**Cabinet-mounted lift module for trays**

**Who and why**
- We are a start-up building assembly lines to order. At the end of a line, one tray has to serve two conveyors, one above the other. People now carry it.
- We need a floor-standing cabinet that raises and lowers the tray and hands it out of its open side.
- The first five units must be working at customers within four months. After that, 30 a year.

**Load and motion**
- Payload: 30 kg in the tray.
- Tray underside at 1,057 and 517 mm above the floor. On some lines the lower level is up to 30 mm higher.
- Tray front at least 220 mm outside the cabinet's front face when handed out.
- Lift 250 mm/s, hand-out 200 mm/s.
- Tray holds two rows of parts, each 140 by 480 mm, and lifts out by hand.

**Neighbouring station**
- Its gate has an upright, sprung bolt, 20 mm in diameter, 100 mm ahead of our front face and 130 mm left of the tray's centreline, seen from the line. It is exposed from 70 to 120 mm below the tray's underside.
- We must draw it 60 mm further left, against 50 N, before the tray goes out.
- The line supplies fence, light curtain, stop loop and handshake signals.

**Site**
- Dry factory hall, IP20. 230 V, 120 W at most. Compressed air at 6 bar.
- Floor space 1.6 by 1.1 m with the tray in, height 3.2 m.
- Under 220 kg; two people roll it into place. It stands without floor anchors.

**Safety and service**
- On an emergency stop or loss of air, the loaded tray stays up.
- Fitters can work under the raised load with it held mechanically.
- EN 60204-1 and ISO 4414 apply.

**Cost**
- Parts and labour under €9,000 a unit.

# The design

**What has to be lifted, and by what**

The payload is 30 kg, but the tray needs something to slide out on, and that needs a carriage. I allow 58 kg for these, so 88 kg moves, or 865 N. At 250 mm/s that is 865 × 0.25 = 216 W, and the site gives me 120 W of electricity. A servo screw would need a counterweight, which eats into the 220 kg limit and the €9,000. There are only two levels, so an air cylinder running from stop to stop does the job.

Where does it go? With the tray at 517 mm, the carriage's base is 453 mm above the floor. A cylinder for 540 mm of stroke has a body of 675 mm over its covers, so it can't stand underneath. It goes on the roof, in line with the middle of the bay, and pulls the carriage up. A second rod end comes out of the top and carries an adjustable stop. Fully up, its tip is at 2,867 mm.

The bore is 100 mm with a 25 mm rod: 7,363 mm² × 0.6 MPa = 4,418 N, worked to 70%. An 80 mm bore would also lift 865 N and 300 N of seal friction. The 100 starts the load at 1.6 bar instead of 2.6, and I pay for that in air.

**Air only lifts**

Pressure on the down stroke would put over 4 kN on anything under the tray. So the upper chamber only breathes through filters, and the carriage sinks by its weight. Empty it still has 570 N against at most 300 N of friction. With no air to meter out of the upper chamber on the way up, the upward speed is set by throttling the inlet. On the way down the lower port meters the air out.

A pilot-operated check in that port holds the load when the valve drops out or the air fails. It may creep, so it isn't what a fitter should trust. For him an M10 star-knob screw goes through the yoke into a steel lug under the roof. A bleed valve lets trapped air out.

The lower level is set by a collar on the rod's M20 thread above the cylinder. It can come down 36 mm, which covers the 30 mm the lines vary by. Its rubber pad meets the cover on a ring from 38.5 to 53 mm, 1,042 mm², so 865 N gives 0.83 MPa. A steel rim inside the pad lands after 0.9 mm of squeeze. An aluminium tube, 80 mm across and screwed to the cylinder's upper cover, guards the collar's travel. It ends at 2,750 mm, so that with the carriage up the collar's flats stand above it for setting.

**A straight lift in a welded frame**

Slotted aluminium profile would bolt together straight, but with its brackets I expect it to cost more than 22 m of 40 × 40 × 2 steel tube and the welding. I take the tube: sawn, drilled in jigs, welded and powder coated. The price is scatter, and I deal with it where it matters:

- The two size 25 profile rails sit on 15 mm aluminium strips. Slotted shims of 0 to 2 mm set the strips straight on their posts.
- Panels are 1.5 mm aluminium, laser cut and folded, with slotted flanges and peelable washers. They take 3 mm either way. None of this needs tooling, which suits 30 a year and first units in four months.

The cylinder's 30 mm plate bolts to two roof beams. If the carriage jams, each beam takes 2,209 N, reckoned at the screws, 420 mm from its ends. With the ends taken as hinged that is 464 N m on about 2,310 mm³ at the screw holes, or 200 MPa in steel that yields at 235. The welded ends help, but it is the tightest spot in the frame.

**Carriage and hand-out**

A yoke beam, 60 × 35 mm and 816 mm long, takes the rod through a floating joint, which keeps side load off the seals. In a jam its middle sees 4,418 × 810 / 4 = 895 N m; less the M20 hole its section modulus is 8,170 mm³, so 110 MPa, and 6061-T6 yields at 240 or more. Two uprights hang from it, each on two ball blocks 350 mm apart. Spacers and 12 mm side plates carry the base between them.

For 220 mm of reach I don't need telescopic slides. A single plate on two size 25 rails, with a 300 mm stroke, puts the tray's front 256 mm outside. With the load a quarter of the tray's width ahead of centre, it acts 538 mm ahead of the ram. Payload and shuttle then put about 230 N m on the lift rails, or 330 N a block. The front shuttle blocks carry about 590 N each, since the two on each rail are only 115 mm apart. Both are small beside this size's rating of over 20 kN a block.

A 25 mm cylinder pushes the shuttle with 294 N. Its cushions have 45 kg at 0.2 m/s to stop, 0.9 J. That must be checked against the maker's limit before ordering; if it is too much, the shuttle needs a shock absorber.

The tray is 10 mm polypropylene sheet, bent hot and welded, so there is no mould. A divider leaves two rows of 160 × 540 mm. Four bevelled blocks and two flared guides lead it in, either way round.

**The neighbour's bolt**

The bolt needs two motions: reach out, then draw aside. A 16 mm cylinder moves a saddle 80 mm along a miniature rail under the base, with 120 N, or 84 N at 70%, against the 50 N spring. Under the saddle hangs a ball-guided slide table with 50 mm of stroke, carrying a steel fork. The fork's slot is 40 mm wide, so a centred 20 mm bolt moves 80 − 10 = 70 mm. If the bolt jams, the saddle's block sees 120 N × 170 mm = 20 N m, and it bears 57.

**Air, wires and stopping**

A closed compartment, 270 mm wide, holds the controls on a plate behind a locked door. The air units go outside on its back panel, below the mains inlet, with a lockable shut-off valve. One 8 mm tube and one 9 mm cable hang in a loop to the carriage, where a small manifold and a junction box serve the rest. The tray sensor's lead rolls in a lane of its own.

The emergency stop drops all valve coils. The ram's check closes, and the small cylinders' closed-centre valves hold them where they are. Reset alone moves nothing.

A tray that is out and catches on something as it rises could pull the cabinet over, so a home sensor must see the shuttle in before the lift is released.

**Putting it together**

The frame is welded and coated, then gets its rivet nuts, feet, casters and panels. The far rail is shimmed straight. The carriage is built on the bench and pushed in through the open side with the near strip's shims out. That rail is then run in from the carriage, shimmed, and tightened through five rail holes left open for the key. The cylinder, with its guard and collar already on, is lowered on next. Only then are the steel bars screwed to the front sill, where they would have stood in the way of the rail strips and ball blocks. The partition, service panel, controls, air units and door follow, then pipes and wires. For service, two rests 5 mm below the stroke carry the carriage when the ram is off.

**Against the brief**

- Payload 30 kg: met on the loads above, with 3,090 N of working force against 1,165 N of load and friction.
- Levels: met in height, 1,057 and 517 mm, the lower adjustable upwards by 36 mm. The landing stays open: raised by 27 mm or more, the piston stops short of its lower air cushion, and 88 kg at 0.25 m/s bring 2.75 J, or over 3 kN across the pad's 0.9 mm. Those lines need a longer cushion or a shock absorber, which isn't in the model yet.
- Reach: met, 256 mm against 220.
- Speeds: to be tested. After a long stay at the top, I expect 2 to 3 s of venting before the carriage starts down.
- Tray: met, two rows of 160 × 540 mm for 140 × 480; nothing fastens it, so it lifts out.
- Bolt: stroke and force met, 70 mm against 60 and 84 N against 50. Clearance isn't shown: the fork reaches 3 mm above the bolt's exposed part, and its head 23 mm. I must ask the buyer what the gate has there; the fork may have to be cut down and the head moved.
- Floor space: met, about 1,400 × 985 mm of 1,600 × 1,100, with the fork out and the rear cables counted. Height: met, 2,867 mm of 3,200.
- Mass: to be weighed. I put it at 196 kg, of which 30 are the bars on the front sill and 1 is the collar's guard; it may come out nearer 214, which leaves only 6 kg. It rolls on four 100 kg casters once the feet are wound in.
- Electricity: met. 1.8 A at 24 V is 43 W, from a 120 W supply.
- IP20: to be tested.
- Standing free: with the loaded tray out, about 70 N m tips it forward over the front feet, against 107 kg × 9.81 × 0.35 = 367 N m from the standing parts. Met. If it sinks onto something under the tray's front edge, about 320 N m tips it back; under the shuttle plate's edge, 50 mm further out, about 363, or 389 with the payload in the rear row. The standing parts' 367 N m wouldn't hold the last, and no interlock stops creep, so two steel bars, 30 kg together, are screwed to the front sill, 0.7 m ahead of the rear feet. They add 206 N m: 573 against 389. Met. A tray that catches on something as it rises pulls the cabinet forward, and there the bars don't help, as they stand over the front feet. Its front edge is 276 mm ahead of these, so (367 − 70) / 0.276 = 1,076 N tips the cabinet, or 911 N at the shuttle plate's edge, and the ram has 4,418 − 865 = 3,553 N to spare. That case is missed: the interlock that should prevent it runs through the controller, not the safety relay. Before release, a safety switch at the shuttle's home position must cut both ram coils directly, which costs more cores in the loop cable; the safety level it must reach is still to be worked out. The model doesn't yet have this switch or its wiring.
- Load stays up: to be tested for creep. Mechanical hold: met for the 865 N load, by the parking screw. Even at the lug's far face, 9 mm from the yoke, that is 7.8 N m on the M10 root, or 146 MPa, and plain steel yields at 235. If the lift is started while pinned, the piston meets its cover before the screw can push the lug up: the lug's 15 mm hole leaves the M10 screw 2.5 mm all round.
- EN 60204-1 and ISO 4414: to be assessed. The open side has no guard of its own and relies on the line's fence and curtain. The collar closes on its cover at 2,220 mm, within reach of someone at the air units, so it has its fixed tube, whose open top is above the 2.7 m that ISO 13857 counts as out of reach.
- Four months: no piece needs a mould or press tool, only drill jigs; delivery of bought parts is to be confirmed.
- €9,000: not costed. The cylinder instead of a servo, the welded tube, the folded panels and the sheet-built tray serve it.

design.py (build123d, millimetres) builds the pieces and their assembly, and ends with product, the parts list, where each made piece names the folder of its shop programs. Its other words: bodies: what moves as one, the first standing still; joins: how the copies of a body hold; joints: a tree, each at 0 in the pose drawn; holds_by: the pair that keeps a setting, or hand, or load; stops: copies that meet at the end of a range; cables: drawn only; order: each copy with the way it comes from, and how far; show: about six seconds of the product at work; carries: the load of its use; yearly: how many are made in a year; spec: the ratings, loads, sizes and flows of such a product; drives: what moves each axis; tools: tool points with their payload. Part 1 of 4:

FILE: design.py
"""Cabinet lift: a roof cylinder raises a carriage whose shuttle hands a tray out of the open side."""
from collections import defaultdict, namedtuple
from contextlib import contextmanager
from functools import cache
from math import cos, radians, sin, tan

from build123d import *


RIGHT, LEFT, FAR, NEAR, UP, DOWN = (Vector(v) for v in [(1, 0, 0), (-1, 0, 0), (0, 1, 0), (0, -1, 0), (0, 0, 1), (0, 0, -1)])
BOTH = (-1, 1)

# ---------------------------------------------------------------- Holes and standard parts
PITCH = {3: 0.5, 4: 0.7, 5: 0.8, 6: 1, 8: 1.25, 10: 1.5, 20: 2.5}
FINE = 1.5
CLEARANCE = {3: 3.4, 4: 4.5, 5: 5.5, 6: 6.6, 8: 9, 10: 11, 20: 21}
COUNTERBORE = {3: 6.5, 4: 8, 5: 9.5, 6: 11, 8: 15, 10: 18}
HEAD = {3: (5.5, 2.5), 4: (7, 3), 5: (8.5, 4), 6: (10, 5), 8: (13, 6), 10: (16, 8)}  # ISO 4762: head, key
DRILL_POINT, LEAD_IN = 140, 0.5
RIVET_NUT_D, RIVET_NUT_L = 7, 12  # M5, flush
PANEL_NUT_D, PANEL_NUT_L, PANEL_NUT_HEAD = 6, 10, 0.8  # M4, flat head
CLINCH_HOLE = 5.4
DOWEL_D, DOWEL_L, DOWEL_TIGHT, DOWEL_LOOSE = 6, 20, 5.97, 6.2

Bore = namedtuple("Bore", "at along d depth pitch blind seat reamed core lead", defaults=(0, False, None, False, None, 0))


def bores(points, along, d, depth, **kind):
    return [Bore(Vector(p), along, d, depth, **kind) for p in points]


def clear(points, along, m, depth, sunk=False):
    return bores(points, along, CLEARANCE[m], depth, seat=(COUNTERBORE[m], m + 0.5) if sunk else None)


def tapped(points, along, m, depth, blind=False, pitch=None):
    pitch = pitch or PITCH[m]
    return bores(points, along, m, depth, pitch=pitch, blind=blind, core=depth + 3 * pitch if blind else None)


def dowelled(points, along, depth=None):
    """Through a plate: reamed for a press fit. Blind: the mating hole, whose play takes up the drill jig's scatter."""
    if depth:
        return bores(points, along, DOWEL_TIGHT, depth, reamed=True, lead=LEAD_IN)
    return bores(points, along, DOWEL_LOOSE, DOWEL_L / 2 + 2, blind=True, lead=LEAD_IN)


def tap_drill(hole):
    return round(hole.d - hole.pitch, 1) if hole.d < 14 else round((hole.d - hole.pitch) * 2) / 2


def corners(dx, dy, z, x=0, y=0):
    return [(x + i * dx / 2, y + j * dy / 2, z) for i in BOTH for j in BOTH]


# ---------------------------------------------------------------- Cabinet
DEPTH, LENGTH, HEIGHT, UNDER = 740, 1340, 1360, 140
TUBE, TUBE_WALL, TUBE_R = 40, 2, 4
BAY = 950
HALF = TUBE / 2
ROOF, MID_Z = UNDER + HEIGHT, UNDER + HEIGHT / 2
POST_L, CROSS_L = HEIGHT - 2 * TUBE, DEPTH - 2 * TUBE
POST_X, POST_Y = DEPTH / 2 - HALF, LENGTH / 2 - HALF
WALL_Y = -POST_Y + TUBE + BAY  # middle of the partition's frame
BAY_Y = (WALL_Y - POST_Y) / 2  # the lift's axis
ROOM = POST_Y - WALL_Y - TUBE  # the control compartment
ROOM_Y = (POST_Y + WALL_Y) / 2
BEAM_X = 120
BRIDGE_L = 2 * BEAM_X - TUBE
END_W, ROOF_SIDE_W = (CROSS_L - TUBE) / 2, POST_X - BEAM_X - TUBE
END_X, ROOF_SIDE_X = POST_X / 2, (POST_X + BEAM_X) / 2
POST_SCREWS, ROOF_SCREWS = (-480, 0, 480), (-60, 60)  # panel screws
RAIL_SCREWS = [x + s for x in (-ROOF_SIDE_X, 0, ROOF_SIDE_X) for s in ROOF_SCREWS]
SHEET, BEND_R, FLANGE, RELIEF, PANEL_GAP = 1.5, 1.5, 30, 8, 2
PACKING, PANEL_SLOT = 1.5, 10.5  # washers of 0 to 3 and slots take up 3 mm of the welded frame's scatter either way
DOOR_GAP, HINGE_Z, HINGE_LEAF, HINGE_HOLES, HINGE_T = 3, 420, 20, 30, 6  # service door
LOCK_X, LOCK_FLATS, LOCK_L, LOCK_SQUARE, CAM_T = -280, 20, 36.5, 8, 4  # quarter-turn lock for the usual 22.5 x 20.2 cut-out
FOOT_PLATE, FOOT_PLATE_T, FOOT_PLATE_CUT = 200, 6, 45
FOOT_M, FOOT_PAD, FOOT_BOSS_D, FOOT_BOSS_H = 20, 100, 32, 22
BALLAST_L, BALLAST_H = 400, 120  # two steel bars on the front sill, 15 kg each, keep the cabinet from tipping back
BALLAST_Y, BALLAST_SCREWS = [BAY_Y + i * (BALLAST_L / 2 + 5) for i in BOTH], (-80, 80)
CASTER_IN, CASTER_HOLES, CASTER_TRAIL, WHEEL_D, WHEEL_W, WHEEL_Z = 110, 50, 30, 80, 26, 50
CLEAT_H, CLEAT_T, CLEAT_L, KEEPER_L = 30, 6, END_W - 10, 80
CLEAT_Z = (POST_L - CLEAT_H) / 2
CLEAT_SCREWS = (-110, 0, 110)
BOARD_W, BOARD_T, BOARD_OFF, BOARD_Z = 420, 3, 10, 200  # control plate
GROMMET_HOLE, GLAND_M, BUTTON_M = 20, 16, 22
KEYWAY_W, KEYWAY_TO = 3.2, 13  # of a 22 mm button hole, IEC 60947-5-1

# ---------------------------------------------------------------- Ram: a bought cylinder with ISO 15552 bolt square, spigot, rod end and ports
STROKE, BORE, ROD = 540, 100, 25
MOUNT_L, MOUNT_W, MOUNT_T, MOUNT_SCREW_Y = 300, 160, 30, 55
COVER, COVER_T, COVER_CUT, BOSS_D, BOSS_H, SPIGOT_H, WIPER_D = 115, 45, 5, 55, 15, 6, 31
BARREL_D, BARREL_L = 110, 585
TIE_D, TIE_SQUARE, TIE_SOCKET, TIE_THREAD = 10, 89, 5, 20
FIT = 0.05  # play of seats and running fits
CHAMBER_D, CHAMBER_Z, PISTON_HALF, CUSHION_D, CUSHION_L = 42, 30, 15, 32, 30  # the inside of the cylinder
ROD_M, ROD_THREAD, FLATS, FLATS_L = 20, 40, 22, 12
ROD_OUT = 51  # WH of ISO 15552: from the lower cover's face to the shoulder of the raised rod
COLLAR_D, COLLAR_H, COLLAR_THREAD, COLLAR_FLATS, COLLAR_FLATS_H = 55, 72, 32, 46, 16
PAD_T, PAD_SQUEEZE, RIM_D = 6, 0.9, 38  # a steel rim inside the pad centres it, and lands when it is squeezed by 15%
G_HALF, G_HALF_PITCH, PORT_X, PORT_Z, NEEDLE_D, NEEDLE_X, NEEDLE_Z = 20.955, 1.814, 12, 21, 10, -15, 14
BARREL_Z = ROOF + MOUNT_T + COVER_T
BARREL_TOP = BARREL_Z + BARREL_L
PISTON_Z = BARREL_TOP - SPIGOT_H - PISTON_HALF
SWITCH_OFF = 15  # from a reed switch's clip to its middle, which faces the magnet at the end of the stroke
PAD_Z = BARREL_TOP + COVER_T + BOSS_H + STROKE
SHOULDER_Z, TIP_Z = ROOF + MOUNT_T - ROD_OUT, 2867
ROD_LOW, ROD_HIGH, ROD_TIP = (z - PISTON_Z for z in (SHOULDER_Z, PAD_Z + 10, TIP_Z))
GUARD_D, GUARD_WALL, GUARD_T, GUARD_TOP = 80, 2, 6, 2750  # a tube round the stop collar's travel, up to where nobody reaches
GUARD_L = GUARD_TOP - BARREL_TOP - COVER_T - GUARD_T
ROOF_MIDDLE_L = (BAY - MOUNT_W) / 2
ROOF_MIDDLE_Y = (BAY + MOUNT_W) / 4

# ---------------------------------------------------------------- Guides: size 25 and size 15 profile rails
Guide = namedtuple("Guide", "w h screw hole seat sink pitch end block_w block_l height gap holes tap_depth")
BIG, SMALL = Guide(23, 22, 6, 7, 11, 9, 60, 20, 48, 84, 40, 5.5, 35, 8), Guide(15, 10, 3, 3.5, 6, 4.5, 40, 15, 32, 58.8, 16, 4, 25, 4)
LIFT_RAIL_L, LIFT_RAIL_Z, SHUTTLE_RAIL_L, SHUTTLE_RAIL_X, SHUTTLE_RAIL_Y = 1060, 340, 520, -368, 215
SLIDE_RAIL_L, SLIDE_RAIL_X, SLIDE_RAIL_Y = 150, -335, 95  # under the base
STRIP_T, STRIP_L, STRIP_GROOVE = 15, POST_L - 10, 1
SHIM = 1  # a slotted pack of 0 to 2 at each screw sets the rails straight and parallel on the welded posts
STRIP_SEAT = (12.5, 6.5)


def rail_holes(guide, length):
    return [guide.end + k * guide.pitch for k in range(round((length - 2 * guide.end) / guide.pitch) + 1)]


KEY_HOLES = rail_holes(BIG, LIFT_RAIL_L)[2:-1:3]  # rail holes left open, through which a key reaches the strip's screws
LIFT_RAIL_SCREWS = [s for s in rail_holes(BIG, LIFT_RAIL_L) if s not in KEY_HOLES]
STRIP_SCREWS = [z - MID_Z for z in (240, 290, *(LIFT_RAIL_Z + s for s in KEY_HOLES), 1430)]

# ---------------------------------------------------------------- Carriage: x and y count from the lift's axis
PLATE = 12
BASE_Z, BASE_FRONT, BASE_BACK, BASE_W = 993, -382, 200, 660
BASE_WINDOWS = [(-50, 100, -180, -45), (-240, 100, 45, 180)]  # the deck is shut under the tray sensor's rolling loop
WINDOW_R = 15
DECK_Z = BASE_Z + PLATE
SIDE_LOW, SIDE_HIGH, SIDE_FLAT = 80, 180, 45
SIDE_Y = (BASE_W - PLATE) / 2
SIDE_SCREWS, SIDE_DOWELS = (-350, -250, -150, -50, 50, 170), (-300, 110)
UPRIGHT_W, UPRIGHT_T, UPRIGHT_Z, UPRIGHT_TOP, HOUSING = 80, 15, 905, 1395, 3  # the yoke
UPRIGHT_Y = BAY / 2 - SHIM - STRIP_T + STRIP_GROOVE - BIG.height
YOKE_W, YOKE_H, YOKE_Z, YOKE_SCREW_X, YOKE_PLAY = 60, 35, 1354, 18, 0.5
YOKE_L = 2 * (UPRIGHT_Y - UPRIGHT_T + HOUSING)
LIFT_BLOCKS = (950, 1300)
UPRIGHT_LEAD = 1.5
REST_T, REST_H, REST_L, REST_GAP, REST_SCREWS = 10, 60, 70, 5, (-15, -45)  # under the uprights, past the end of the stroke
REST_Z = UPRIGHT_Z - STROKE - REST_GAP
PARK_M, PARK_L, PARK_THREAD, PARK_HOLE, PARK_GAP, STOW_Y = 10, 80, 20, 15, 3, -130  # the parking screw and its lug on the roof bridge
PARK_Y, PARK_LUG = HALF - MOUNT_W / 2, (-25, ROOF - TUBE - YOKE_Z)
SPACER_W, SPACER_H, SPACER_Z, SPACER_BORE = 60, 100, 1125, 40
SPACER_L = UPRIGHT_Y - UPRIGHT_T - BASE_W / 2
SPACER_SCREWS, SPACER_DOWELS = [(i * 18, k * 35) for i in BOTH for k in BOTH], [(0, k * 38) for k in BOTH]
SHUTTLE_STROKE, SLIDE_STROKE, LATCH_STROKE = 300, 80, 50
SHUTTLE_FRONT, SHUTTLE_BACK, SHUTTLE_W, NOTCH_W, NOTCH_L, NOTCH_R = -376, 140, 570, 100, 48, 10
SHUTTLE_Z = DECK_Z + BIG.height
SHUTTLE_BLOCKS, SHUTTLE_WINDOWS = (-20, 95), [(-280, -80, -170, -40), (-280, -80, 40, 170)]
TRAY_L, TRAY_W, TRAY_H, TRAY_T, TRAY_X, DIVIDER_H = 560, 350, 145, 10, -151, 80
TRAY_R = 2 * TRAY_T  # the least corner of a hot bend
TAB_L, TAB_Y, TAB_PLAY = 40, 180, 0.6  # the divider's tabs in the floor
TRAY_SEAM = 0.15  # root gap of the tray's welds
TRAY_Z = SHUTTLE_Z + PLATE
LOCATOR_L, LOCATOR_W, LOCATOR_H, LOCATOR_LEAD, LOCATOR_Y, LOCATOR_HOLES_Y, TRAY_PLAY = 90, 25, 25, 6, 200, 30, 1.5
LOCATOR_X = [TRAY_X + i * (TRAY_W / 2 + TRAY_PLAY + LOCATOR_W / 2) for i in BOTH]
FLARE_W, FLARE_T, FLARE_R, FLARE_FOOT, FLARE_LAND, FLARE_L, FLARE_ANGLE = 120, 3, 4, 36, 14, 55, 30  # the tray's end guides
FLARE_Y, FLARE_SCREWS = TRAY_L / 2 + TRAY_PLAY, [(i * 40, -24) for i in BOTH]
Round = namedtuple("Round", "bore stroke d dead nose nose_l rod pitch thread_l tip")  # ISO 6432 cylinders
SHUTTLE_CYL, SLIDE_CYL = Round(25, SHUTTLE_STROKE, 30, 70, 22, 22, 10, 1.25, 22, 50), Round(16, SLIDE_STROKE, 20, 56, 16, 18, 6, 1, 16, 38)
DRIVE_H, DRIVE_X, DRIVE_W, DRIVE_BAR, DRIVE_TAB, DRIVE_DROP, DRIVE_R, DRIVE_SCREW_Y = 19, -366, 140, 14, 56, 36, 6, 60
COUPLER_L, COUPLER_IN, COUPLER_STUD, COUPLER_NUT = 32, 13, 17, 5
RAM_COUPLER_L, RAM_COUPLER_STUD, RAM_COUPLER_NUT = 82, 40, 10
NOSE_X = DRIVE_X + PLATE / 2 + COUPLER_NUT + COUPLER_L - COUPLER_IN + SHUTTLE_CYL.tip
CYL_FOOT_X = (NOSE_X - PLATE / 2, NOSE_X + SHUTTLE_CYL.dead + SHUTTLE_STROKE + PLATE / 2)
CYL_FOOT_W, CYL_FOOT_H, CYL_FOOT_SCREW = 60, 36, 21
LATCH_Y, SADDLE_T, SADDLE_X, SADDLE_Y, CHEEK_H = 130, 10, (-380, -280), (-39, 30), 35
SADDLE_SINK = 3.4  # DIN 974: the heads lie 0.4 under the latch cylinder's seat, and the tips stay 0.6 off the block's floor
SADDLE_Z = BASE_Z - SMALL.height
TABLE_L, TABLE_W, TABLE_H, TABLE_X, TABLE_END, TABLE_SCREW_X, TABLE_SCREW_Y = 110, 56, 26, -378, 8, (-365, -293), 23
TABLE_Z = SADDLE_Z - SADDLE_T - TABLE_H / 2
LATCH_BORE, LATCH_BORE_Y, LATCH_GUIDE_Y, LATCH_PORTS, LATCH_SWITCHES = 16, 10, (-17, -2), (8, 18), (-8, -16)
SLIDE_X, SLIDE_DROP, HANGER_T, HANGER_W, HANGER_H, HANGER_SCREW = -300, 19, 10, 44, 50, 14
SLIDE_NOSE_Y = LATCH_Y + SADDLE_Y[0] + SADDLE_T - SLIDE_CYL.tip
FORK_L, FORK_W, FORK_H, FORK_LOW, FORK_SLOT, FORK_BACK, FORK_R, FORK_LEAD, FORK_SCREW_Y = 44, 70, 40, 9, 40, 18, 8, 5, 8
FORK_SCREW_Z = 5
HEAD_L, HEAD_H, HEAD_SCREWS = 28, 20, [(-12, j * 26) for j in BOTH]
TRAY_SENSOR, STATION_SENSOR, HOME_X, HOME_Z, SENSOR_HOLES = (-345, -85), (-371, -78), -344, 1055, 20
SHELF_L, SHELF_W, SHELF_T, SHELF_SCREW, SHELF_SENSOR = 36, 28, 10, 10, 21
FIXED_CLIP, MOVING_CLIP, CLIP_H, CLIP_SCREW = (-312, -100), (-130, -180), 8, 8  # the ends of the tray sensor's rolling loop
MANIFOLD_AT, JUNCTION_AT, BOX_HOLES = (172, 110), (172, -110), 120
SOCKETS = range(-45, 46, 10)
TAIL_X, TAIL_W, TAIL_T, TAIL_SCREWS, TAIL_GLANDS = (155, 290), 70, 5, (168, 188), [(270, j * 17) for j in BOTH]

# ---------------------------------------------------------------- Controls, as (x, z) on the control plate
BOARD_Y = WALL_Y + HALF + SHEET + BOARD_OFF + BOARD_T
DIN_Z, ROW_Z, DIN_L, DIN_SCREWS = 1150, 900, 400, (-190, 0, 190)
DIN_AT = {"Controller": (-75, DIN_Z), "Safety relay": (40, DIN_Z), "Power supply": (110, DIN_Z), "Breaker": (160, DIN_Z),
          "Terminal row": (-80, ROW_Z), "Fuse row": (70, ROW_Z), "Earth row": (150, ROW_Z)}
TERMINALS, EARTH_TERMINALS, TERMINAL_W = 40, 5, 5.2
BUTTON_X, BUTTON_Z = -270, {"Stop button": 1320, "Start button": 1260, "Reset button": 1200}  # on the door, at the corner of the open side
DEVICE_Z = {"Main switch": 1050, "Guard socket": 1400}  # on the service panel
MAINS_Z, PANEL_EARTH_Z, DOOR_EARTH_X, KEEPER_EARTH = 970, 900, 250, 28

# ---------------------------------------------------------------- Air units, as (y from its middle, z) outside on the service panel
AIR_OFF, AIR_HOLES, AIR_EAR = 35, 30, 35
AIR_AT = {"Shut-off valve": (80, 520), "Filter regulator": (0, 520), "Dump valve": (-80, 520), "Pressure switch": (-80, 630), "Ram valve": (30, 750)}
VALVE_PORT, G_THREE_EIGHTHS, G_THREE_EIGHTHS_PITCH = 14, 16.662, 1.337
SERVICE_GROMMETS = {"ram": (44, 830), "pilot": (-30, 830), "carriage": (-80, 700), "leads": (-80, 800)}
WALL_GROMMETS, WALL_GLANDS = [(245, 1410), (290, 1410), (268, 1370)], [(290, 700), (250, 700)]
ROOF_GROMMETS = [(30, 118), (75, 125), (55, 165)]

# ---------------------------------------------------------------- Hole tables, in each piece's coordinates


def panel_holes(face, stations):
    return wall_bores(face, stations, PANEL_NUT_D)


def wall_bores(face, stations, d, lead=0):
    return bores([face * HALF + UP * s for s in stations], -face, d, TUBE_WALL, lead=lead)


def rivet_holes(face, stations):
    return wall_bores(face, stations, RIVET_NUT_D, LEAD_IN)


HINGE_STATIONS = [k * HINGE_Z + j * HINGE_HOLES / 2 for k in BOTH for j in BOTH]
MOUNT_STATIONS = [j * MOUNT_SCREW_Y for j in BOTH]
BEAM_BOLTS = bores([(HALF - TUBE_WALL, 0, s) for s in MOUNT_STATIONS], RIGHT, CLEARANCE[8], TUBE_WALL)
SILL_STATIONS = [y + s for y in BALLAST_Y for s in BALLAST_SCREWS]
SILL_BOLTS = bores([(HALF - TUBE_WALL, 0, s) for s in SILL_STATIONS], RIGHT, CLEARANCE[8], TUBE_WALL)
TUBES = {
    "top_rail": (LENGTH, []),
    "bottom_rail": (LENGTH, [h for face in (LEFT, RIGHT) for h in wall_bores(face, (-POST_Y, POST_Y), FOOT_M + 2)]  # a raised foot's stud goes up into the post
                    + wall_bores(RIGHT, SILL_STATIONS, CLEARANCE[8]) + wall_bores(LEFT, SILL_STATIONS, 18)),  # for the ballast; the rear rail is drilled alike
    "cross_rail": (CROSS_L, panel_holes(RIGHT, RAIL_SCREWS)),
    "partition_rail": (CROSS_L, panel_holes(RIGHT, RAIL_SCREWS) + panel_holes(LEFT, RAIL_SCREWS)),
    "front_post": (POST_L, panel_holes(RIGHT, POST_SCREWS)),
    "corner_post": (POST_L, panel_holes(RIGHT, POST_SCREWS) + panel_holes(FAR, POST_SCREWS)),
    "back_post": (POST_L, panel_holes(RIGHT, POST_SCREWS) + panel_holes(LEFT, POST_SCREWS)),
    "hinge_post": (POST_L, panel_holes(RIGHT, POST_SCREWS) + rivet_holes(LEFT, HINGE_STATIONS)),
    "end_guide_post": (POST_L, panel_holes(RIGHT, POST_SCREWS) + panel_holes(LEFT, POST_SCREWS) + rivet_holes(FAR, STRIP_SCREWS)),
    "partition_guide_post": (POST_L, rivet_holes(FAR, POST_SCREWS + (-BOARD_Z, BOARD_Z)) + rivet_holes(NEAR, STRIP_SCREWS)),
    "roof_beam": (BAY, wall_bores(RIGHT, MOUNT_STATIONS, CLEARANCE[8]) + wall_bores(LEFT, MOUNT_STATIONS, 18)),
    "roof_bridge": (BRIDGE_L, panel_holes(RIGHT, ROOF_SCREWS)),
}
Pan = namedtuple("Pan", "w h stations holes keyed locks drilled", defaults=((), (), ()))  # the screwed flanges are w apart
HEADS = 2 * (PANEL_NUT_HEAD + PACKING)
AIR_NUTS = bores([(i * AIR_HOLES / 2 - y, z + AIR_EAR - MID_Z, 0) for y, z in AIR_AT.values() for i in BOTH], UP, CLINCH_HOLE, SHEET)
TALL, DEEP = POST_L - 2 * PANEL_GAP, CROSS_L - 2 * PANEL_GAP
PANS = {
    "end_panel": Pan(END_W - HEADS, TALL, POST_SCREWS, []),
    "front_panel": Pan(ROOM - HEADS, TALL, POST_SCREWS, []),
    "service_panel": Pan(ROOM - HEADS, TALL, POST_SCREWS, [(0, MAINS_Z - MID_Z, GLAND_M + 0.5), (0, PANEL_EARTH_Z - MID_Z, CLEARANCE[4])]
                         + [(-y, z - MID_Z, GROMMET_HOLE) for y, z in SERVICE_GROMMETS.values()], keyed=[(0, z - MID_Z) for z in DEVICE_Z.values()], drilled=AIR_NUTS),
    "back_panel": Pan(BAY - HEADS, TALL, POST_SCREWS, []),
    "floor_panel": Pan(BAY - HEADS, DEEP, RAIL_SCREWS, []),
    "compartment_panel": Pan(ROOM - HEADS, DEEP, RAIL_SCREWS, []),
    "roof_side_panel": Pan(BAY - HEADS, ROOF_SIDE_W - 2 * PANEL_GAP, ROOF_SCREWS, []),
    "roof_middle_panel": Pan(ROOF_MIDDLE_L - HEADS, BRIDGE_L - 2 * PANEL_GAP, ROOF_SCREWS, []),
    "roof_cable_panel": Pan(ROOF_MIDDLE_L - HEADS, BRIDGE_L - 2 * PANEL_GAP, ROOF_SCREWS, [(y - ROOF_MIDDLE_Y, x, GROMMET_HOLE) for x, y in ROOF_GROMMETS]),
    "door": Pan(CROSS_L - 2 * DOOR_GAP, POST_L - 2 * DOOR_GAP, [], [(DOOR_EARTH_X, PANEL_EARTH_Z - MID_Z, CLEARANCE[4])]
                + [(CROSS_L / 2 - HINGE_LEAF, s, CLEARANCE[5]) for s in HINGE_STATIONS], keyed=[(BUTTON_X, z - MID_Z) for z in BUTTON_Z.values()], locks=[(LOCK_X, 0)]),
}


def flange_holes(size):
    return [h for i in BOTH for h in clear([(i * (size.w / 2 - SHEET), s, HALF) for s in size.stations], RIGHT * i, 4, SHEET)]


def on_face(points, z):
    return [(x, y, z) for x, y in points]


CASTER_TAPS = tapped(corners(CASTER_HOLES, CASTER_HOLES, 0, CASTER_IN, CASTER_IN), UP, 6, FOOT_PLATE_T)
CLEAT_TAPS = tapped([(x, 0, 0) for x in CLEAT_SCREWS], DOWN, 4, CLEAT_T)
KEEPER_TAP = tapped([(KEEPER_EARTH, 0, 0)], DOWN, 4, CLEAT_T)
PARK_EYE = bores([(0, 0, 0)], RIGHT, PARK_HOLE, CLEAT_T)
BALLAST_TAPS = tapped([(0, s, 0) for s in BALLAST_SCREWS], UP, 8, 20, blind=True)
WALL_POINTS = [(i * END_X + x, k * CLEAT_Z) for i in BOTH for k in BOTH for x in CLEAT_SCREWS if x]
BOARD_POINTS, BOARD_POST_POINTS = [(i * END_X, k * CLEAT_Z) for i in BOTH for k in BOTH], [(0, k * BOARD_Z) for k in BOTH]
WALL_BOLTS = clear(on_face(WALL_POINTS, SHEET), DOWN, 4, SHEET)
WALL_POST_BOLTS = clear([(0, s, SHEET) for s in POST_SCREWS], DOWN, 5, SHEET)
WALL_HOLES = (WALL_BOLTS + WALL_POST_BOLTS + clear(on_face(BOARD_POINTS + BOARD_POST_POINTS, SHEET), DOWN, 6, SHEET)
              + bores([(-x, z - MID_Z, SHEET) for x, z in WALL_GROMMETS], DOWN, GROMMET_HOLE, SHEET)
              + bores([(-x, z - MID_Z, SHEET) for x, z in WALL_GLANDS], DOWN, GLAND_M + 0.5, SHEET))
BOARD_BOLTS = clear(on_face(BOARD_POINTS, BOARD_T), DOWN, 4, BOARD_T)
BOARD_POST_BOLTS = clear(on_face(BOARD_POST_POINTS, BOARD_T), DOWN, 5, BOARD_T)
BOARD_NUTS = bores([(x, z - MID_Z, BOARD_T) for z in (DIN_Z, ROW_Z) for x in DIN_SCREWS], DOWN, CLINCH_HOLE, BOARD_T)
SEAT_T = STRIP_T - STRIP_GROOVE
STRIP_BOLTS = bores([(0, s, SEAT_T) for s in STRIP_SCREWS], DOWN, CLEARANCE[6], SEAT_T, seat=STRIP_SEAT)  # a size over their M5 screws: 0.8 of setting each way
STRIP_HOLES = STRIP_BOLTS + tapped([(0, LIFT_RAIL_Z - MID_Z + s, SEAT_T) for s in LIFT_RAIL_SCREWS], DOWN, 6, SEAT_T)
REST_TAPS = tapped([(HALF, REST_Z - MID_Z + s, STRIP_T / 2) for s in REST_SCREWS], LEFT, 6, 12, blind=True)
REST_BOLTS = clear([(REST_T, s, STRIP_T / 2) for s in REST_SCREWS], LEFT, 6, REST_T)
MOUNT_BOLTS = clear(corners(TIE_SQUARE, TIE_SQUARE, 0), UP, 10, MOUNT_T, sunk=True)
GUARD_BOLTS = clear(corners(TIE_SQUARE, TIE_SQUARE, GUARD_T), DOWN, 10, GUARD_T)
MOUNT_HOLES = MOUNT_BOLTS + tapped(corners(2 * BEAM_X, 2 * MOUNT_SCREW_Y, 0), UP, 8, 20, blind=True)
PORTS = [h for way in (NEAR, FAR) for h in tapped([Vector(PORT_X, 0, PORT_Z) + way * COVER / 2], -way, G_HALF, 13, blind=True, pitch=G_HALF_PITCH)]
TIE_TAPS = tapped(corners(TIE_SQUARE, TIE_SQUARE, COVER_T - TIE_SOCKET), DOWN, TIE_D, COVER_T - TIE_SOCKET)
YOKE_TAPS = (tapped([(0, 0, YOKE_H / 2)], DOWN, ROD_M, YOKE_H, pitch=FINE) + tapped([(YOKE_W / 2, y, 0) for y in (PARK_Y, STOW_Y)], LEFT, PARK_M, PARK_THREAD)
             + [h for j in BOTH for h in tapped([(i * YOKE_SCREW_X, j * YOKE_L / 2, 0) for i in BOTH], NEAR * j, 8, 21, blind=True)])
YOKE_HOLES = bores([(-YOKE_W / 2, y, 0) for y in (PARK_Y, STOW_Y)], RIGHT, CLEARANCE[PARK_M], YOKE_W - PARK_THREAD, blind=True, lead=LEAD_IN) + YOKE_TAPS
UPRIGHT_BLOCK_BOLTS = clear([(i * BIG.holes / 2, -UPRIGHT_T, z - SPACER_Z + k * BIG.holes / 2) for z in LIFT_BLOCKS for i in BOTH for k in BOTH], FAR, 6, UPRIGHT_T, sunk=True)
UPRIGHT_YOKE_BOLTS = clear([(i * YOKE_SCREW_X, 0, YOKE_Z - SPACER_Z) for i in BOTH], NEAR, 8, UPRIGHT_T - HOUSING)
UPRIGHT_SPACER_BOLTS = clear([(x, 0, z) for x, z in SPACER_SCREWS], NEAR, 8, UPRIGHT_T)
BLOCK_STOPS = dowelled([(i * (BIG.block_w + DOWEL_D) / 2, 0, z - SPACER_Z) for z in LIFT_BLOCKS for i in BOTH], NEAR, UPRIGHT_T)
UPRIGHT_BOLTS = UPRIGHT_BLOCK_BOLTS + UPRIGHT_YOKE_BOLTS + UPRIGHT_SPACER_BOLTS
UPRIGHT_HOLES = UPRIGHT_BOLTS + dowelled([(x, -UPRIGHT_T, z) for x, z in SPACER_DOWELS], FAR, UPRIGHT_T)
SPACER_PINS = dowelled(on_face(SPACER_DOWELS, 0), UP) + dowelled(on_face(SPACER_DOWELS, SPACER_L), DOWN)
SPACER_HOLES = clear(on_face(SPACER_SCREWS, SPACER_L), DOWN, 8, SPACER_L) + SPACER_PINS
SIDE_PINS = dowelled([(x, 0, 0) for x in SIDE_DOWELS], UP)
SIDE_HOLES = (tapped([(x, 0, 0) for x in SIDE_SCREWS], UP, 5, 16, blind=True) + SIDE_PINS
              + tapped([(x, -PLATE / 2, SPACER_Z - DECK_Z + z) for x, z in SPACER_SCREWS], FAR, 8, PLATE)
              + dowelled([(x, -PLATE / 2, SPACER_Z - DECK_Z + z) for x, z in SPACER_DOWELS], FAR, PLATE))
SHELF_BOLTS = clear([(HOME_X + i * SHELF_SCREW, PLATE / 2, HOME_Z + SHELF_T / 2 - DECK_Z) for i in BOTH], NEAR, 4, PLATE)
SHELF_HOLES = (tapped([(i * SHELF_SCREW, 0, SHELF_T / 2) for i in BOTH], NEAR, 4, 10, blind=True)
               + tapped([(i * SENSOR_HOLES / 2, -SHELF_SENSOR, SHELF_T) for i in BOTH], DOWN, 3, SHELF_T))
BASE_SIDE_BOLTS = clear([(x, j * SIDE_Y, 0) for j in BOTH for x in SIDE_SCREWS], UP, 5, PLATE, sunk=True)
BASE_FOOT_BOLTS = clear([(x, j * CYL_FOOT_SCREW, 0) for x in CYL_FOOT_X for j in BOTH], UP, 5, PLATE, sunk=True)
BASE_HANGER_BOLTS = clear([(SLIDE_X + i * HANGER_SCREW, SLIDE_NOSE_Y + HANGER_T / 2, PLATE) for i in BOTH], DOWN, 4, PLATE)
BASE_HOLES = (BASE_SIDE_BOLTS + BASE_FOOT_BOLTS + BASE_HANGER_BOLTS
              + dowelled([(x, j * SIDE_Y, PLATE) for j in BOTH for x in SIDE_DOWELS], DOWN, PLATE)
              + tapped([(SHUTTLE_RAIL_X + s, j * SHUTTLE_RAIL_Y, 0) for j in BOTH for s in rail_holes(BIG, SHUTTLE_RAIL_L)], UP, 6, PLATE)
              + tapped([(SLIDE_RAIL_X, SLIDE_RAIL_Y + s, 0) for s in rail_holes(SMALL, SLIDE_RAIL_L)]
                       + [(STATION_SENSOR[0], STATION_SENSOR[1] + j * SENSOR_HOLES / 2, 0) for j in BOTH] + [(FIXED_CLIP[0], FIXED_CLIP[1] + CLIP_SCREW, 0)], UP, 3, PLATE)
              + tapped([(x, y + j * BOX_HOLES / 2, 0) for x, y in (MANIFOLD_AT, JUNCTION_AT) for j in BOTH] + [(x, 0, 0) for x in TAIL_SCREWS], UP, 4, PLATE))
SHUTTLE_BLOCK_BOLTS = clear([p for x in SHUTTLE_BLOCKS for j in BOTH for p in corners(BIG.holes, BIG.holes, PLATE, x, j * SHUTTLE_RAIL_Y)], DOWN, 6, PLATE, sunk=True)
SHUTTLE_DRIVE_BOLTS = clear([(DRIVE_X, j * DRIVE_SCREW_Y, PLATE) for j in BOTH], DOWN, 5, PLATE, sunk=True)
SHUTTLE_LOCATOR_BOLTS = clear([(x, j * LOCATOR_Y + k * LOCATOR_HOLES_Y, 0) for x in LOCATOR_X for j in BOTH for k in BOTH], UP, 5, PLATE)
FLARE_BOLTS = clear(on_face(FLARE_SCREWS, -FLARE_T), UP, 6, FLARE_T)
HOME_FLAG = tapped([(HOME_X, SHUTTLE_W / 2, PLATE / 2)], NEAR, 4, 8, blind=True)
SHUTTLE_HOLES = (HOME_FLAG + SHUTTLE_BLOCK_BOLTS + SHUTTLE_DRIVE_BOLTS + SHUTTLE_LOCATOR_BOLTS + tapped([(TRAY_X + x, j * (FLARE_Y + y), PLATE) for x, y in FLARE_SCREWS for j in BOTH], DOWN, 6, PLATE)
                 + tapped([(TRAY_SENSOR[0], TRAY_SENSOR[1] + j * SENSOR_HOLES / 2, PLATE) for j in BOTH] + [(MOVING_CLIP[0], MOVING_CLIP[1] - CLIP_SCREW, PLATE)], DOWN, 3, PLATE))
LOCATOR_HOLES = tapped([(0, j * LOCATOR_HOLES_Y, 0) for j in BOTH], UP, 5, 10, blind=True)
DRIVE_TAP = tapped([(PLATE / 2, 0, DRIVE_H - BIG.height)], LEFT, SHUTTLE_CYL.rod, PLATE, pitch=SHUTTLE_CYL.pitch)
DRIVE_HOLES = DRIVE_TAP + tapped([(0, j * DRIVE_SCREW_Y, 0) for j in BOTH], DOWN, 5, DRIVE_BAR)
CYL_FOOT_HOLES = bores([(PLATE / 2, 0, DRIVE_H)], LEFT, SHUTTLE_CYL.nose + 0.25, PLATE, lead=LEAD_IN) + tapped([(0, j * CYL_FOOT_SCREW, 0) for j in BOTH], UP, 5, 16, blind=True)
HANGER_HOLES = (bores([(0, 0, -SMALL.height - SLIDE_DROP)], FAR, SLIDE_CYL.nose + 0.25, HANGER_T, lead=LEAD_IN)
                + tapped([(i * HANGER_SCREW, HANGER_T / 2, 0) for i in BOTH], DOWN, 4, 10, blind=True))
SADDLE_BOLTS = bores(corners(SMALL.holes, SMALL.holes, -SADDLE_T), UP, CLEARANCE[3], SADDLE_T, seat=(COUNTERBORE[3], SADDLE_SINK))
SADDLE_HOLES = (SADDLE_BOLTS + tapped([(x - SLIDE_RAIL_X, j * TABLE_SCREW_Y, -SADDLE_T) for x in TABLE_SCREW_X for j in BOTH], UP, 4, SADDLE_T)
                + tapped([(SLIDE_X - SLIDE_RAIL_X, SADDLE_Y[0], -SLIDE_DROP)], FAR, SLIDE_CYL.rod, SADDLE_T))
TABLE_BOLTS = clear([(x - TABLE_X, j * TABLE_SCREW_Y, -TABLE_H / 2) for x in TABLE_SCREW_X for j in BOTH], UP, 4, TABLE_H, sunk=True)
TABLE_TAPS = tapped([(-TABLE_END, j * FORK_SCREW_Y, FORK_SCREW_Z) for j in BOTH], RIGHT, 4, TABLE_END - 0.5)
FORK_BOLTS = clear([(-FORK_BACK, j * FORK_SCREW_Y, FORK_LOW) for j in BOTH], RIGHT, 4, FORK_BACK)
FORK_HOLES = FORK_BOLTS + tapped(on_face(HEAD_SCREWS, FORK_H), DOWN, 4, 11, blind=True)
HEAD_BOLTS = clear(on_face(HEAD_SCREWS, HEAD_H), DOWN, 4, HEAD_H, sunk=True)
TAIL_BOLTS = clear([(x, 0, TAIL_T) for x in TAIL_SCREWS], DOWN, 4, TAIL_T)
TAIL_HOLES = TAIL_BOLTS + tapped(on_face(TAIL_GLANDS, TAIL_T), DOWN, GLAND_M, TAIL_T, pitch=FINE)

# ---------------------------------------------------------------- Turned outlines: (diameter, z), from the low end up
COVER_TOP = COVER_T + BOSS_H
BOSS_OUTLINE = [(BOSS_D - 2 * FIT, COVER_T), (BOSS_D - 2 * FIT, COVER_TOP - 1), (BOSS_D - 2, COVER_TOP)]
PISTON_SIDE = [(BORE - 2 * FIT, PISTON_HALF), (CUSHION_D, PISTON_HALF), (CUSHION_D, PISTON_HALF + CUSHION_L), (ROD, PISTON_HALF + CUSHION_L)]
ROD_END = [(ROD_M - 3, ROD_LOW - ROD_THREAD), (ROD_M, ROD_LOW - ROD_THREAD + 1.5), (ROD_M, ROD_LOW), (ROD - 2, ROD_LOW), (ROD, ROD_LOW + 3)]
ROD_TOP = [(ROD, ROD_HIGH - 3), (ROD - 2, ROD_HIGH), (ROD_M, ROD_HIGH), (ROD_M, ROD_TIP - 1.5), (ROD_M - 3, ROD_TIP)]
RIM_Z = PAD_SQUEEZE - PAD_T
COLLAR_FOOT = [(RIM_D - 1, RIM_Z), (RIM_D, RIM_Z + 0.5), (RIM_D, 0), (COLLAR_D - 1, 0), (COLLAR_D, 0.5)]
COLLAR_TOP = [(COLLAR_D, COLLAR_H - 2), (COLLAR_D - 4, COLLAR_H)]
COLLAR_BORE = [(ROD + 3, RIM_Z), (ROD + 1, RIM_Z + 1), (ROD + 1, COLLAR_H - COLLAR_THREAD), (ROD_M, COLLAR_H - COLLAR_THREAD), (ROD_M, COLLAR_H)]
FOOT_BOSS_OUTLINE = [(FOOT_BOSS_D - 1, 0), (FOOT_BOSS_D, 0.5), (FOOT_BOSS_D, FOOT_BOSS_H - 0.5), (FOOT_BOSS_D - 1, FOOT_BOSS_H)]


# ---------------------------------------------------------------- Features
def at(point, z=UP, x=None):
    """A place whose own z points along z."""
    return Plane(Vector(point), x_dir=x or (FAR if abs(z.X) > 0.5 else RIGHT), z_dir=z).location


def section(outline, bore=None):
    """The half section of a round piece, from (diameter, z) points."""
    inner = bore or [(0, outline[0][1]), (0, outline[-1][1])]
    points = list(dict.fromkeys((d / 2, 0, z) for d, z in [*outline, *inner[::-1]]))
    return Face(Wire.make_polygon(points))


def turned(outline, bore=None):
    revolve(section(outline, bore), Axis.Z)


def block(x, y, z, mode=Mode.ADD):
    """A box; each size is a width about the origin, or (from, to)."""
    spans = [sorted(s) if isinstance(s, tuple) else (-s / 2, s / 2) for s in (x, y, z)]
    with Locations(tuple(a for a, b in spans)):
        Box(*(b - a for a, b in spans), align=Align.MIN, mode=mode)


def boss(point, way, d, length, mode=Mode.ADD):
    with Locations(at(point, way)):
        Cylinder(d / 2, length, align=(Align.CENTER, Align.CENTER, Align.MIN), mode=mode)


def hexagon(flats, z, height, mode=Mode.ADD):
    with BuildSketch(Plane.XY.offset(z)) as outline:
        RegularPolygon(flats / 2, 6, major_radius=False)
    extrude(outline.sketch, height, mode=mode)


def drill(holes):
    tools = []
    for h in holes:
        steps = [(h.seat[0], 0), h.seat, (h.d, h.seat[1])] if h.seat else [(h.d + 2 * h.lead, 0), (h.d, h.lead)]
        steps.append((h.d, h.depth))
        if h.core:
            steps += [(tap_drill(h), h.depth), (tap_drill(h), h.core)]
        if h.blind:
            steps.append((0, steps[-1][1] + steps[-1][0] / 2 / tan(radians(DRILL_POINT / 2))))
        tools.append(Solid.revolve(section(steps), 360, Axis.Z).moved(at(h.at, h.along)))
    if tools:
        add(tools, mode=Mode.SUBTRACT)


def round_piece(outline, bore=None):
    with BuildPart() as piece:
        turned(outline, bore)
    return piece.part


def ring(outer, inner, height):
    return round_piece([(outer, 0), (outer, height)], [(inner, 0), (inner, height)])


# ---------------------------------------------------------------- Frame and panels
def tube(kind):
    length, holes = TUBES[kind]
    with BuildPart() as piece:
        with BuildSketch():
            RectangleRounded(TUBE, TUBE, TUBE_R)
            RectangleRounded(TUBE - 2 * TUBE_WALL, TUBE - 2 * TUBE_WALL, TUBE_R - TUBE_WALL, mode=Mode.SUBTRACT)
        extrude(amount=length / 2, both=True)
        drill(holes)
    return piece.part


def cut_outs(size):
    """The round, keyed and flatted holes in a panel's face."""
    with BuildSketch() as holes:
        for x, y, d in size.holes:
            with Locations((x, y)):
                Circle(d / 2)
        for point in size.keyed:
            with Locations(point):
                Circle((BUTTON_M + 0.5) / 2)
                Rectangle(KEYWAY_W, KEYWAY_TO, align=(Align.CENTER, Align.MIN))
        for x, y in size.locks:
            with Locations((x, y)):
                Circle((BUTTON_M + 0.5) / 2)
            with Locations([(x + i * (LOCK_FLATS + 0.1), y) for i in BOTH]):
                Rectangle(LOCK_FLATS, BUTTON_M, mode=Mode.SUBTRACT)
    return holes.sketch


def pan(kind):
    """A panel with four flanges; its open corners clear the frame's welds."""
    size = PANS[kind]
    with BuildPart() as piece:
        for plane, across, along in ((Plane.XZ, size.w, size.h), (Plane.YZ, size.h, size.w)):
            with BuildSketch(plane):
                with Locations((0, FLANGE)):
                    RectangleRounded(across, 2 * FLANGE, BEND_R + SHEET)
                    RectangleRounded(across - 2 * SHEET, 2 * (FLANGE - SHEET), BEND_R, mode=Mode.SUBTRACT)
                    Rectangle(across, FLANGE, align=(Align.CENTER, Align.MIN), mode=Mode.SUBTRACT)
            extrude(amount=along / 2 - RELIEF, both=True)
        if size.stations:
            with BuildSketch(Plane.YZ):
                with Locations([(s, HALF) for s in size.stations]):
                    SlotOverall(PANEL_SLOT, CLEARANCE[4])
            extrude(amount=size.w / 2, both=True, mode=Mode.SUBTRACT)
        if size.holes:
            extrude(cut_outs(size), SHEET, mode=Mode.SUBTRACT)
        drill(size.drilled)
    return piece.part


def make_top_rail():
    return tube("top_rail")


def make_bottom_rail():
    return tube("bottom_rail")


def make_cross_rail():
    return tube("cross_rail")


def make_partition_rail():
    return tube("partition_rail")


def make_front_post():
    return tube("front_post")


def make_corner_post():
    return tube("corner_post")


def make_back_post():
    return tube("back_post")


def make_hinge_post():
    return tube("hinge_post")


def make_end_guide_post():
    return tube("end_guide_post")


def make_partition_guide_post():
    return tube("partition_guide_post")


def make_roof_beam():
    return tube("roof_beam")


def make_roof_bridge():
    return tube("roof_bridge")


def make_end_panel():
    return pan("end_panel")


def make_front_panel():
    return pan("front_panel")


def make_service_panel():
    return pan("service_panel")


def make_back_panel():
    return pan("back_panel")


def make_floor_panel():
    return pan("floor_panel")


def make_compartment_panel():
    return pan("compartment_panel")


def make_roof_side_panel():
    return pan("roof_side_panel")


def make_roof_middle_panel():
    return pan("roof_middle_panel")


def make_roof_cable_panel():
    return pan("roof_cable_panel")


def make_door():
    return pan("door")


def make_foot_plate():
    with BuildPart() as piece:
        with BuildSketch() as outline:
            with Locations((-HALF, -HALF)):
                Rectangle(FOOT_PLATE, FOOT_PLATE, align=Align.MIN)
            chamfer(outline.vertices().sort_by(lambda v: v.X + v.Y)[-1], FOOT_PLATE_CUT)
            Circle(FOOT_M / 2 + 1, mode=Mode.SUBTRACT)
        extrude(amount=FOOT_PLATE_T)
        drill(CASTER_TAPS)
    return piece.part


def make_foot_boss():
    return round_piece(FOOT_BOSS_OUTLINE, [(FOOT_M, 0), (FOOT_M, FOOT_BOSS_H)])


def make_partition_strip():
    with BuildPart() as piece:
        block(CLEAT_L, CLEAT_H, (-CLEAT_T, 0))
        drill(CLEAT_TAPS)
    return piece.part


def make_door_keeper():
    with BuildPart() as piece:
        block(KEEPER_L, CLEAT_H, (-CLEAT_T, 0))
        drill(KEEPER_TAP)
    return piece.part


def make_parking_lug():
    with BuildPart() as piece:
        block((0, CLEAT_T), CLEAT_H, PARK_LUG)
        drill(PARK_EYE)
    return piece.part


def make_ballast_bar():
    with BuildPart() as piece:
        block(TUBE, BALLAST_L, (0, BALLAST_H))
        drill(BALLAST_TAPS)
    return piece.part


def make_partition():
    with BuildPart() as piece:
        with BuildSketch() as outline:
            Rectangle(DEEP, TALL)
            chamfer(outline.vertices(), RELIEF / 2)
        extrude(amount=SHEET)
        drill(WALL_HOLES)
    return piece.part


def make_control_plate():
    with BuildPart() as piece:
        with BuildSketch():
            RectangleRounded(BOARD_W, STRIP_L, 5)
        extrude(amount=BOARD_T)
        drill(BOARD_BOLTS + BOARD_POST_BOLTS + BOARD_NUTS)
    return piece.part


def make_rail_strip():
    with BuildPart() as piece:
        block(TUBE, STRIP_L, (0, STRIP_T))
        block(BIG.w + 2 * FIT, STRIP_L, (SEAT_T, STRIP_T), Mode.SUBTRACT)  # seat of a size 25 rail
        drill(STRIP_HOLES + REST_TAPS)
    return piece.part


def make_carriage_rest():
    with BuildPart() as piece:
        block((0, REST_T), (-REST_H, 0), (0, REST_L))
        drill(REST_BOLTS)
    return piece.part


# ---------------------------------------------------------------- The ram's plate and stop
def make_cylinder_plate():
    with BuildPart() as piece:
        with BuildSketch() as outline:
            Rectangle(MOUNT_L, MOUNT_W)
            chamfer(outline.vertices(), 4)
            Circle(BOSS_D / 2, mode=Mode.SUBTRACT)
        extrude(amount=MOUNT_T)
        chamfer(piece.edges().filter_by(GeomType.CIRCLE).sort_by(Axis.Z)[-1], 2 * LEAD_IN)
        drill(MOUNT_HOLES)
    return piece.part


def make_stop_collar():
    with BuildPart() as piece:
        turned(COLLAR_FOOT + COLLAR_TOP, COLLAR_BORE)
        with BuildSketch(Plane.XY.offset(COLLAR_H)):
            Circle(COLLAR_D)
            RegularPolygon(COLLAR_FLATS / 2, 6, major_radius=False, mode=Mode.SUBTRACT)
        extrude(amount=-COLLAR_FLATS_H, mode=Mode.SUBTRACT)  # a spanner holds it against its lock nut
    return piece.part


def make_stop_pad():
    return ring(COLLAR_D, RIM_D + 0.5, PAD_T)


def make_guard_flange():
    with BuildPart() as piece:
        with BuildSketch() as outline:
            Rectangle(COVER, COVER)
            chamfer(outline.vertices(), COVER_CUT)
            Circle(GUARD_D / 2 - GUARD_WALL, mode=Mode.SUBTRACT)
        extrude(amount=GUARD_T)
        drill(GUARD_BOLTS)
    return piece.part


def make_guard_tube():
    return ring(GUARD_D, GUARD_D - 2 * GUARD_WALL, GUARD_L)


# ---------------------------------------------------------------- Carriage, shuttle and latch
def make_yoke_beam():
    with BuildPart() as piece:
        Box(YOKE_W, YOKE_L, YOKE_H)
        drill(YOKE_HOLES)
    return piece.part


def make_upright():
    with BuildPart() as piece:
        block(UPRIGHT_W, (-UPRIGHT_T, 0), (UPRIGHT_Z - SPACER_Z, UPRIGHT_TOP - SPACER_Z))
        chamfer(piece.faces().sort_by(Axis.Y)[-1].edges(), UPRIGHT_LEAD)  # leads it in between the ball blocks
        with Locations((0, -UPRIGHT_T, YOKE_Z - SPACER_Z)):
            Box(UPRIGHT_W, 2 * HOUSING, YOKE_H + YOKE_PLAY, mode=Mode.SUBTRACT)  # houses the yoke beam
        drill(UPRIGHT_HOLES + BLOCK_STOPS)
    return piece.part


def make_spacer_block():
    with BuildPart() as piece:
        with BuildSketch():
            Rectangle(SPACER_W, SPACER_H)
            Circle(SPACER_BORE / 2, mode=Mode.SUBTRACT)
        extrude(amount=SPACER_L)
        drill(SPACER_HOLES)
    return piece.part


def side_plate(holes):
    front, back = BASE_FRONT + 2, BASE_BACK - 2
    with BuildPart() as piece:
        with BuildSketch(Plane.XZ):
            Polygon((front, 0), (back, 0), (back, SIDE_LOW), (SIDE_FLAT, SIDE_HIGH), (-SIDE_FLAT, SIDE_HIGH), (front, SIDE_LOW), align=None)
        extrude(amount=PLATE / 2, both=True)
        drill(holes)
    return piece.part


def make_near_side_plate():
    return side_plate(SIDE_HOLES)


def make_far_side_plate():
    return side_plate(SIDE_HOLES + SHELF_BOLTS)


def windows(spans):
    with BuildSketch() as outline:
        for x0, x1, y0, y1 in spans:
            with Locations(((x0 + x1) / 2, (y0 + y1) / 2)):
                RectangleRounded(x1 - x0, y1 - y0, WINDOW_R)
    extrude(outline.sketch, PLATE, mode=Mode.SUBTRACT)


def make_base_plate():
    with BuildPart() as piece:
        block((BASE_FRONT, BASE_BACK), BASE_W, (0, PLATE))
        fillet(piece.edges().filter_by(Axis.Z), 2)
        windows(BASE_WINDOWS)
        drill(BASE_HOLES)
    return piece.part


def make_shuttle_plate():
    with BuildPart() as piece:
        block((SHUTTLE_FRONT, SHUTTLE_BACK), SHUTTLE_W, (0, PLATE))
        fillet(piece.edges().filter_by(Axis.Z), 3)
        with BuildSketch():
            with Locations((SHUTTLE_FRONT, 0)):
                RectangleRounded(2 * NOTCH_L, NOTCH_W, NOTCH_R)
            with Locations([(TRAY_X, j * SHUTTLE_W / 2) for j in BOTH]):
                RectangleRounded(FLARE_W + 12, SHUTTLE_W - 2 * (FLARE_Y - FLARE_R), 6)  # room for the end guides
        extrude(amount=PLATE, mode=Mode.SUBTRACT)
        windows(SHUTTLE_WINDOWS)
        drill(SHUTTLE_HOLES)
    return piece.part


def make_locator():
    with BuildPart() as piece:
        block(LOCATOR_W, LOCATOR_L, (0, LOCATOR_H))
        chamfer(piece.edges().filter_by(Axis.Y).group_by(Axis.Z)[-1].sort_by(Axis.X)[-1], LOCATOR_LEAD)
        drill(LOCATOR_HOLES)
    return piece.part


def make_end_guide():
    """Screwed under the shuttle; its flare leads the tray in from 29 mm aside."""
    lean, middle, knee = radians(FLARE_ANGLE), FLARE_T / 2, PLATE + FLARE_LAND
    with BuildPart() as piece:
        with BuildSketch(Plane.YZ):
            with BuildLine():
                FilletPolyline((-FLARE_FOOT, -middle), (middle, -middle), (middle, knee), (middle + FLARE_L * sin(lean), knee + FLARE_L * cos(lean)), radius=FLARE_R + middle)
            trace(line_width=FLARE_T)
        extrude(amount=FLARE_W / 2, both=True)
        drill(FLARE_BOLTS)
    return piece.part

def make_drive_bracket():
    with BuildPart() as piece:
        with BuildSketch(Plane.YZ) as outline:
            Rectangle(DRIVE_W, DRIVE_BAR, align=(Align.CENTER, Align.MAX))
            Rectangle(DRIVE_TAB, DRIVE_DROP, align=(Align.CENTER, Align.MAX))
            fillet(outline.vertices().group_by(Axis.Y)[1].sort_by(Axis.X)[1:3], DRIVE_R)
        extrude(amount=PLATE / 2, both=True)
        drill(DRIVE_HOLES)
    return piece.part


def make_cylinder_foot():
    with BuildPart() as piece:
        block(PLATE, CYL_FOOT_W, (0, CYL_FOOT_H))
        drill(CYL_FOOT_HOLES)
    return piece.part


def make_cylinder_hanger():
    with BuildPart() as piece:
        block(HANGER_W, (0, HANGER_T), (-HANGER_H, 0))
        drill(HANGER_HOLES)
    return piece.part


def make_saddle():
    span = tuple(x - SLIDE_RAIL_X for x in SADDLE_X)
    with BuildPart() as piece:
        block(span, SADDLE_Y, (-SADDLE_T, 0))
        block(span, (SADDLE_Y[0], SADDLE_Y[0] + SADDLE_T), (-CHEEK_H, 0))
        drill(SADDLE_HOLES)
    return piece.part


def make_latch_fork():
    with BuildPart() as piece:
        with BuildSketch() as outline:
            Rectangle(FORK_L, FORK_W, align=(Align.MAX, Align.CENTER))
            with Locations((-FORK_L, 0)):
                RectangleRounded(2 * (FORK_L - FORK_BACK), FORK_SLOT, FORK_R, mode=Mode.SUBTRACT)
            chamfer(outline.vertices().group_by(Axis.X)[0], FORK_LEAD)
        extrude(amount=FORK_H)
        drill(FORK_HOLES)
    return piece.part


def make_latch_head():
    with BuildPart() as piece:
        with BuildSketch() as outline:
            Rectangle(HEAD_L, FORK_W, align=(Align.MAX, Align.CENTER))
            chamfer(outline.vertices().group_by(Axis.X)[0], FORK_LEAD)
        extrude(amount=HEAD_H)
        drill(HEAD_BOLTS)
    return piece.part


def make_sensor_shelf():
    with BuildPart() as piece:
        block(SHELF_L, (-SHELF_W, 0), (0, SHELF_T))
        drill(SHELF_HOLES)
    return piece.part


def make_cable_bracket():
    with BuildPart() as piece:
        with BuildSketch():
            with Locations((sum(TAIL_X) / 2, 0)):
                RectangleRounded(TAIL_X[1] - TAIL_X[0], TAIL_W, 6)
        extrude(amount=TAIL_T)
        drill(TAIL_HOLES)
    return piece.part


def make_tray_wall():
    with BuildPart() as piece:
        with BuildSketch():
            RectangleRounded(TRAY_W, TRAY_L, TRAY_R)
            RectangleRounded(TRAY_W - 2 * TRAY_T, TRAY_L - 2 * TRAY_T, TRAY_R - TRAY_T, mode=Mode.SUBTRACT)
        extrude(amount=TRAY_H)
    return piece.part


def make_tray_floor():
    with BuildPart() as piece:
        with BuildSketch():
            RectangleRounded(TRAY_W - 2 * (TRAY_T + TRAY_SEAM), TRAY_L - 2 * (TRAY_T + TRAY_SEAM), TRAY_R - TRAY_T - TRAY_SEAM)
            with Locations([(0, j * TAB_Y) for j in BOTH]):
                Rectangle(TRAY_T + TAB_PLAY, TAB_L + TAB_PLAY, mode=Mode.SUBTRACT)
        extrude(amount=TRAY_T)
    return piece.part


def make_tray_divider():
    with BuildPart() as piece:
        with BuildSketch():
            Rectangle(TRAY_L - 2 * (TRAY_T + TRAY_SEAM), DIVIDER_H)
            with Locations([(j * TAB_Y, -(DIVIDER_H + TRAY_T) / 2) for j in BOTH]):
                Rectangle(TAB_L, TRAY_T)
        extrude(amount=TRAY_T)
    return piece.part


# ---------------------------------------------------------------- Bought: fasteners and seals
def make_cap_screw(m, length):
    head, key = HEAD[m]
    with BuildPart() as piece:
        turned([(m - 0.8, -length), (m, 0.4 - length), (m, 0), (head, 0), (head, 0.9 * m), (0.9 * head, m)])
        hexagon(key, m / 2, m, Mode.SUBTRACT)
    return piece.part


def make_button_screw(length):
    with BuildPart() as piece:
        turned([(4, -length), (4, 0), (7.6, 0), (7.6, 0.4), (6, 1.5), (3.4, 2.2)])
        hexagon(2.5, 0.9, 2, Mode.SUBTRACT)
    return piece.part


def make_flange_screw():
    with BuildPart() as piece:
        turned([(4, -16), (4, 0), (9.4, 0), (9.4, 0.8), (6.8, 0.8), (3.4, 2.2)])
        hexagon(2.5, 0.9, 2, Mode.SUBTRACT)
    return piece.part


def make_washer_screw():
    with BuildPart() as piece:
        turned([(5, -19), (5, 0), (10, 0), (10, 1), (8.5, 1), (8.5, 5.5), (7.6, 6)])
        hexagon(4, 3.5, 3, Mode.SUBTRACT)
    return piece.part


def make_parking_screw():
    with BuildPart() as piece:
        turned([(PARK_M - 3, -PARK_L), (PARK_M, 1.5 - PARK_L), (PARK_M, 0), (20, 0), (20, 12), (40, 16), (40, 24), (34, 27)])
        with PolarLocations(23, 6):
            Cylinder(7, 60, mode=Mode.SUBTRACT)
    return piece.part


def make_sunk_screw():
    with BuildPart() as piece:
        turned([(5, -16), (5, -3.1), (11.2, 0)])
        hexagon(3, -2, 2, Mode.SUBTRACT)
    return piece.part


def make_nut(m, flats, height):
    with BuildPart() as piece:
        hexagon(flats, 0, height)
        revolve(section([(flats - 0.5, 0), (1.2 * flats, m / 12), (1.2 * flats, height - m / 12), (flats - 0.5, height)], [(m, 0), (m, height)]), Axis.Z, mode=Mode.INTERSECT)
    return piece.part


def make_rivet_nut():
    return round_piece([(RIVET_NUT_D + 2 * LEAD_IN, 0), (RIVET_NUT_D, LEAD_IN), (RIVET_NUT_D, RIVET_NUT_L)], [(5.5, 0), (5.5, 4), (5, 4), (5, RIVET_NUT_L)])
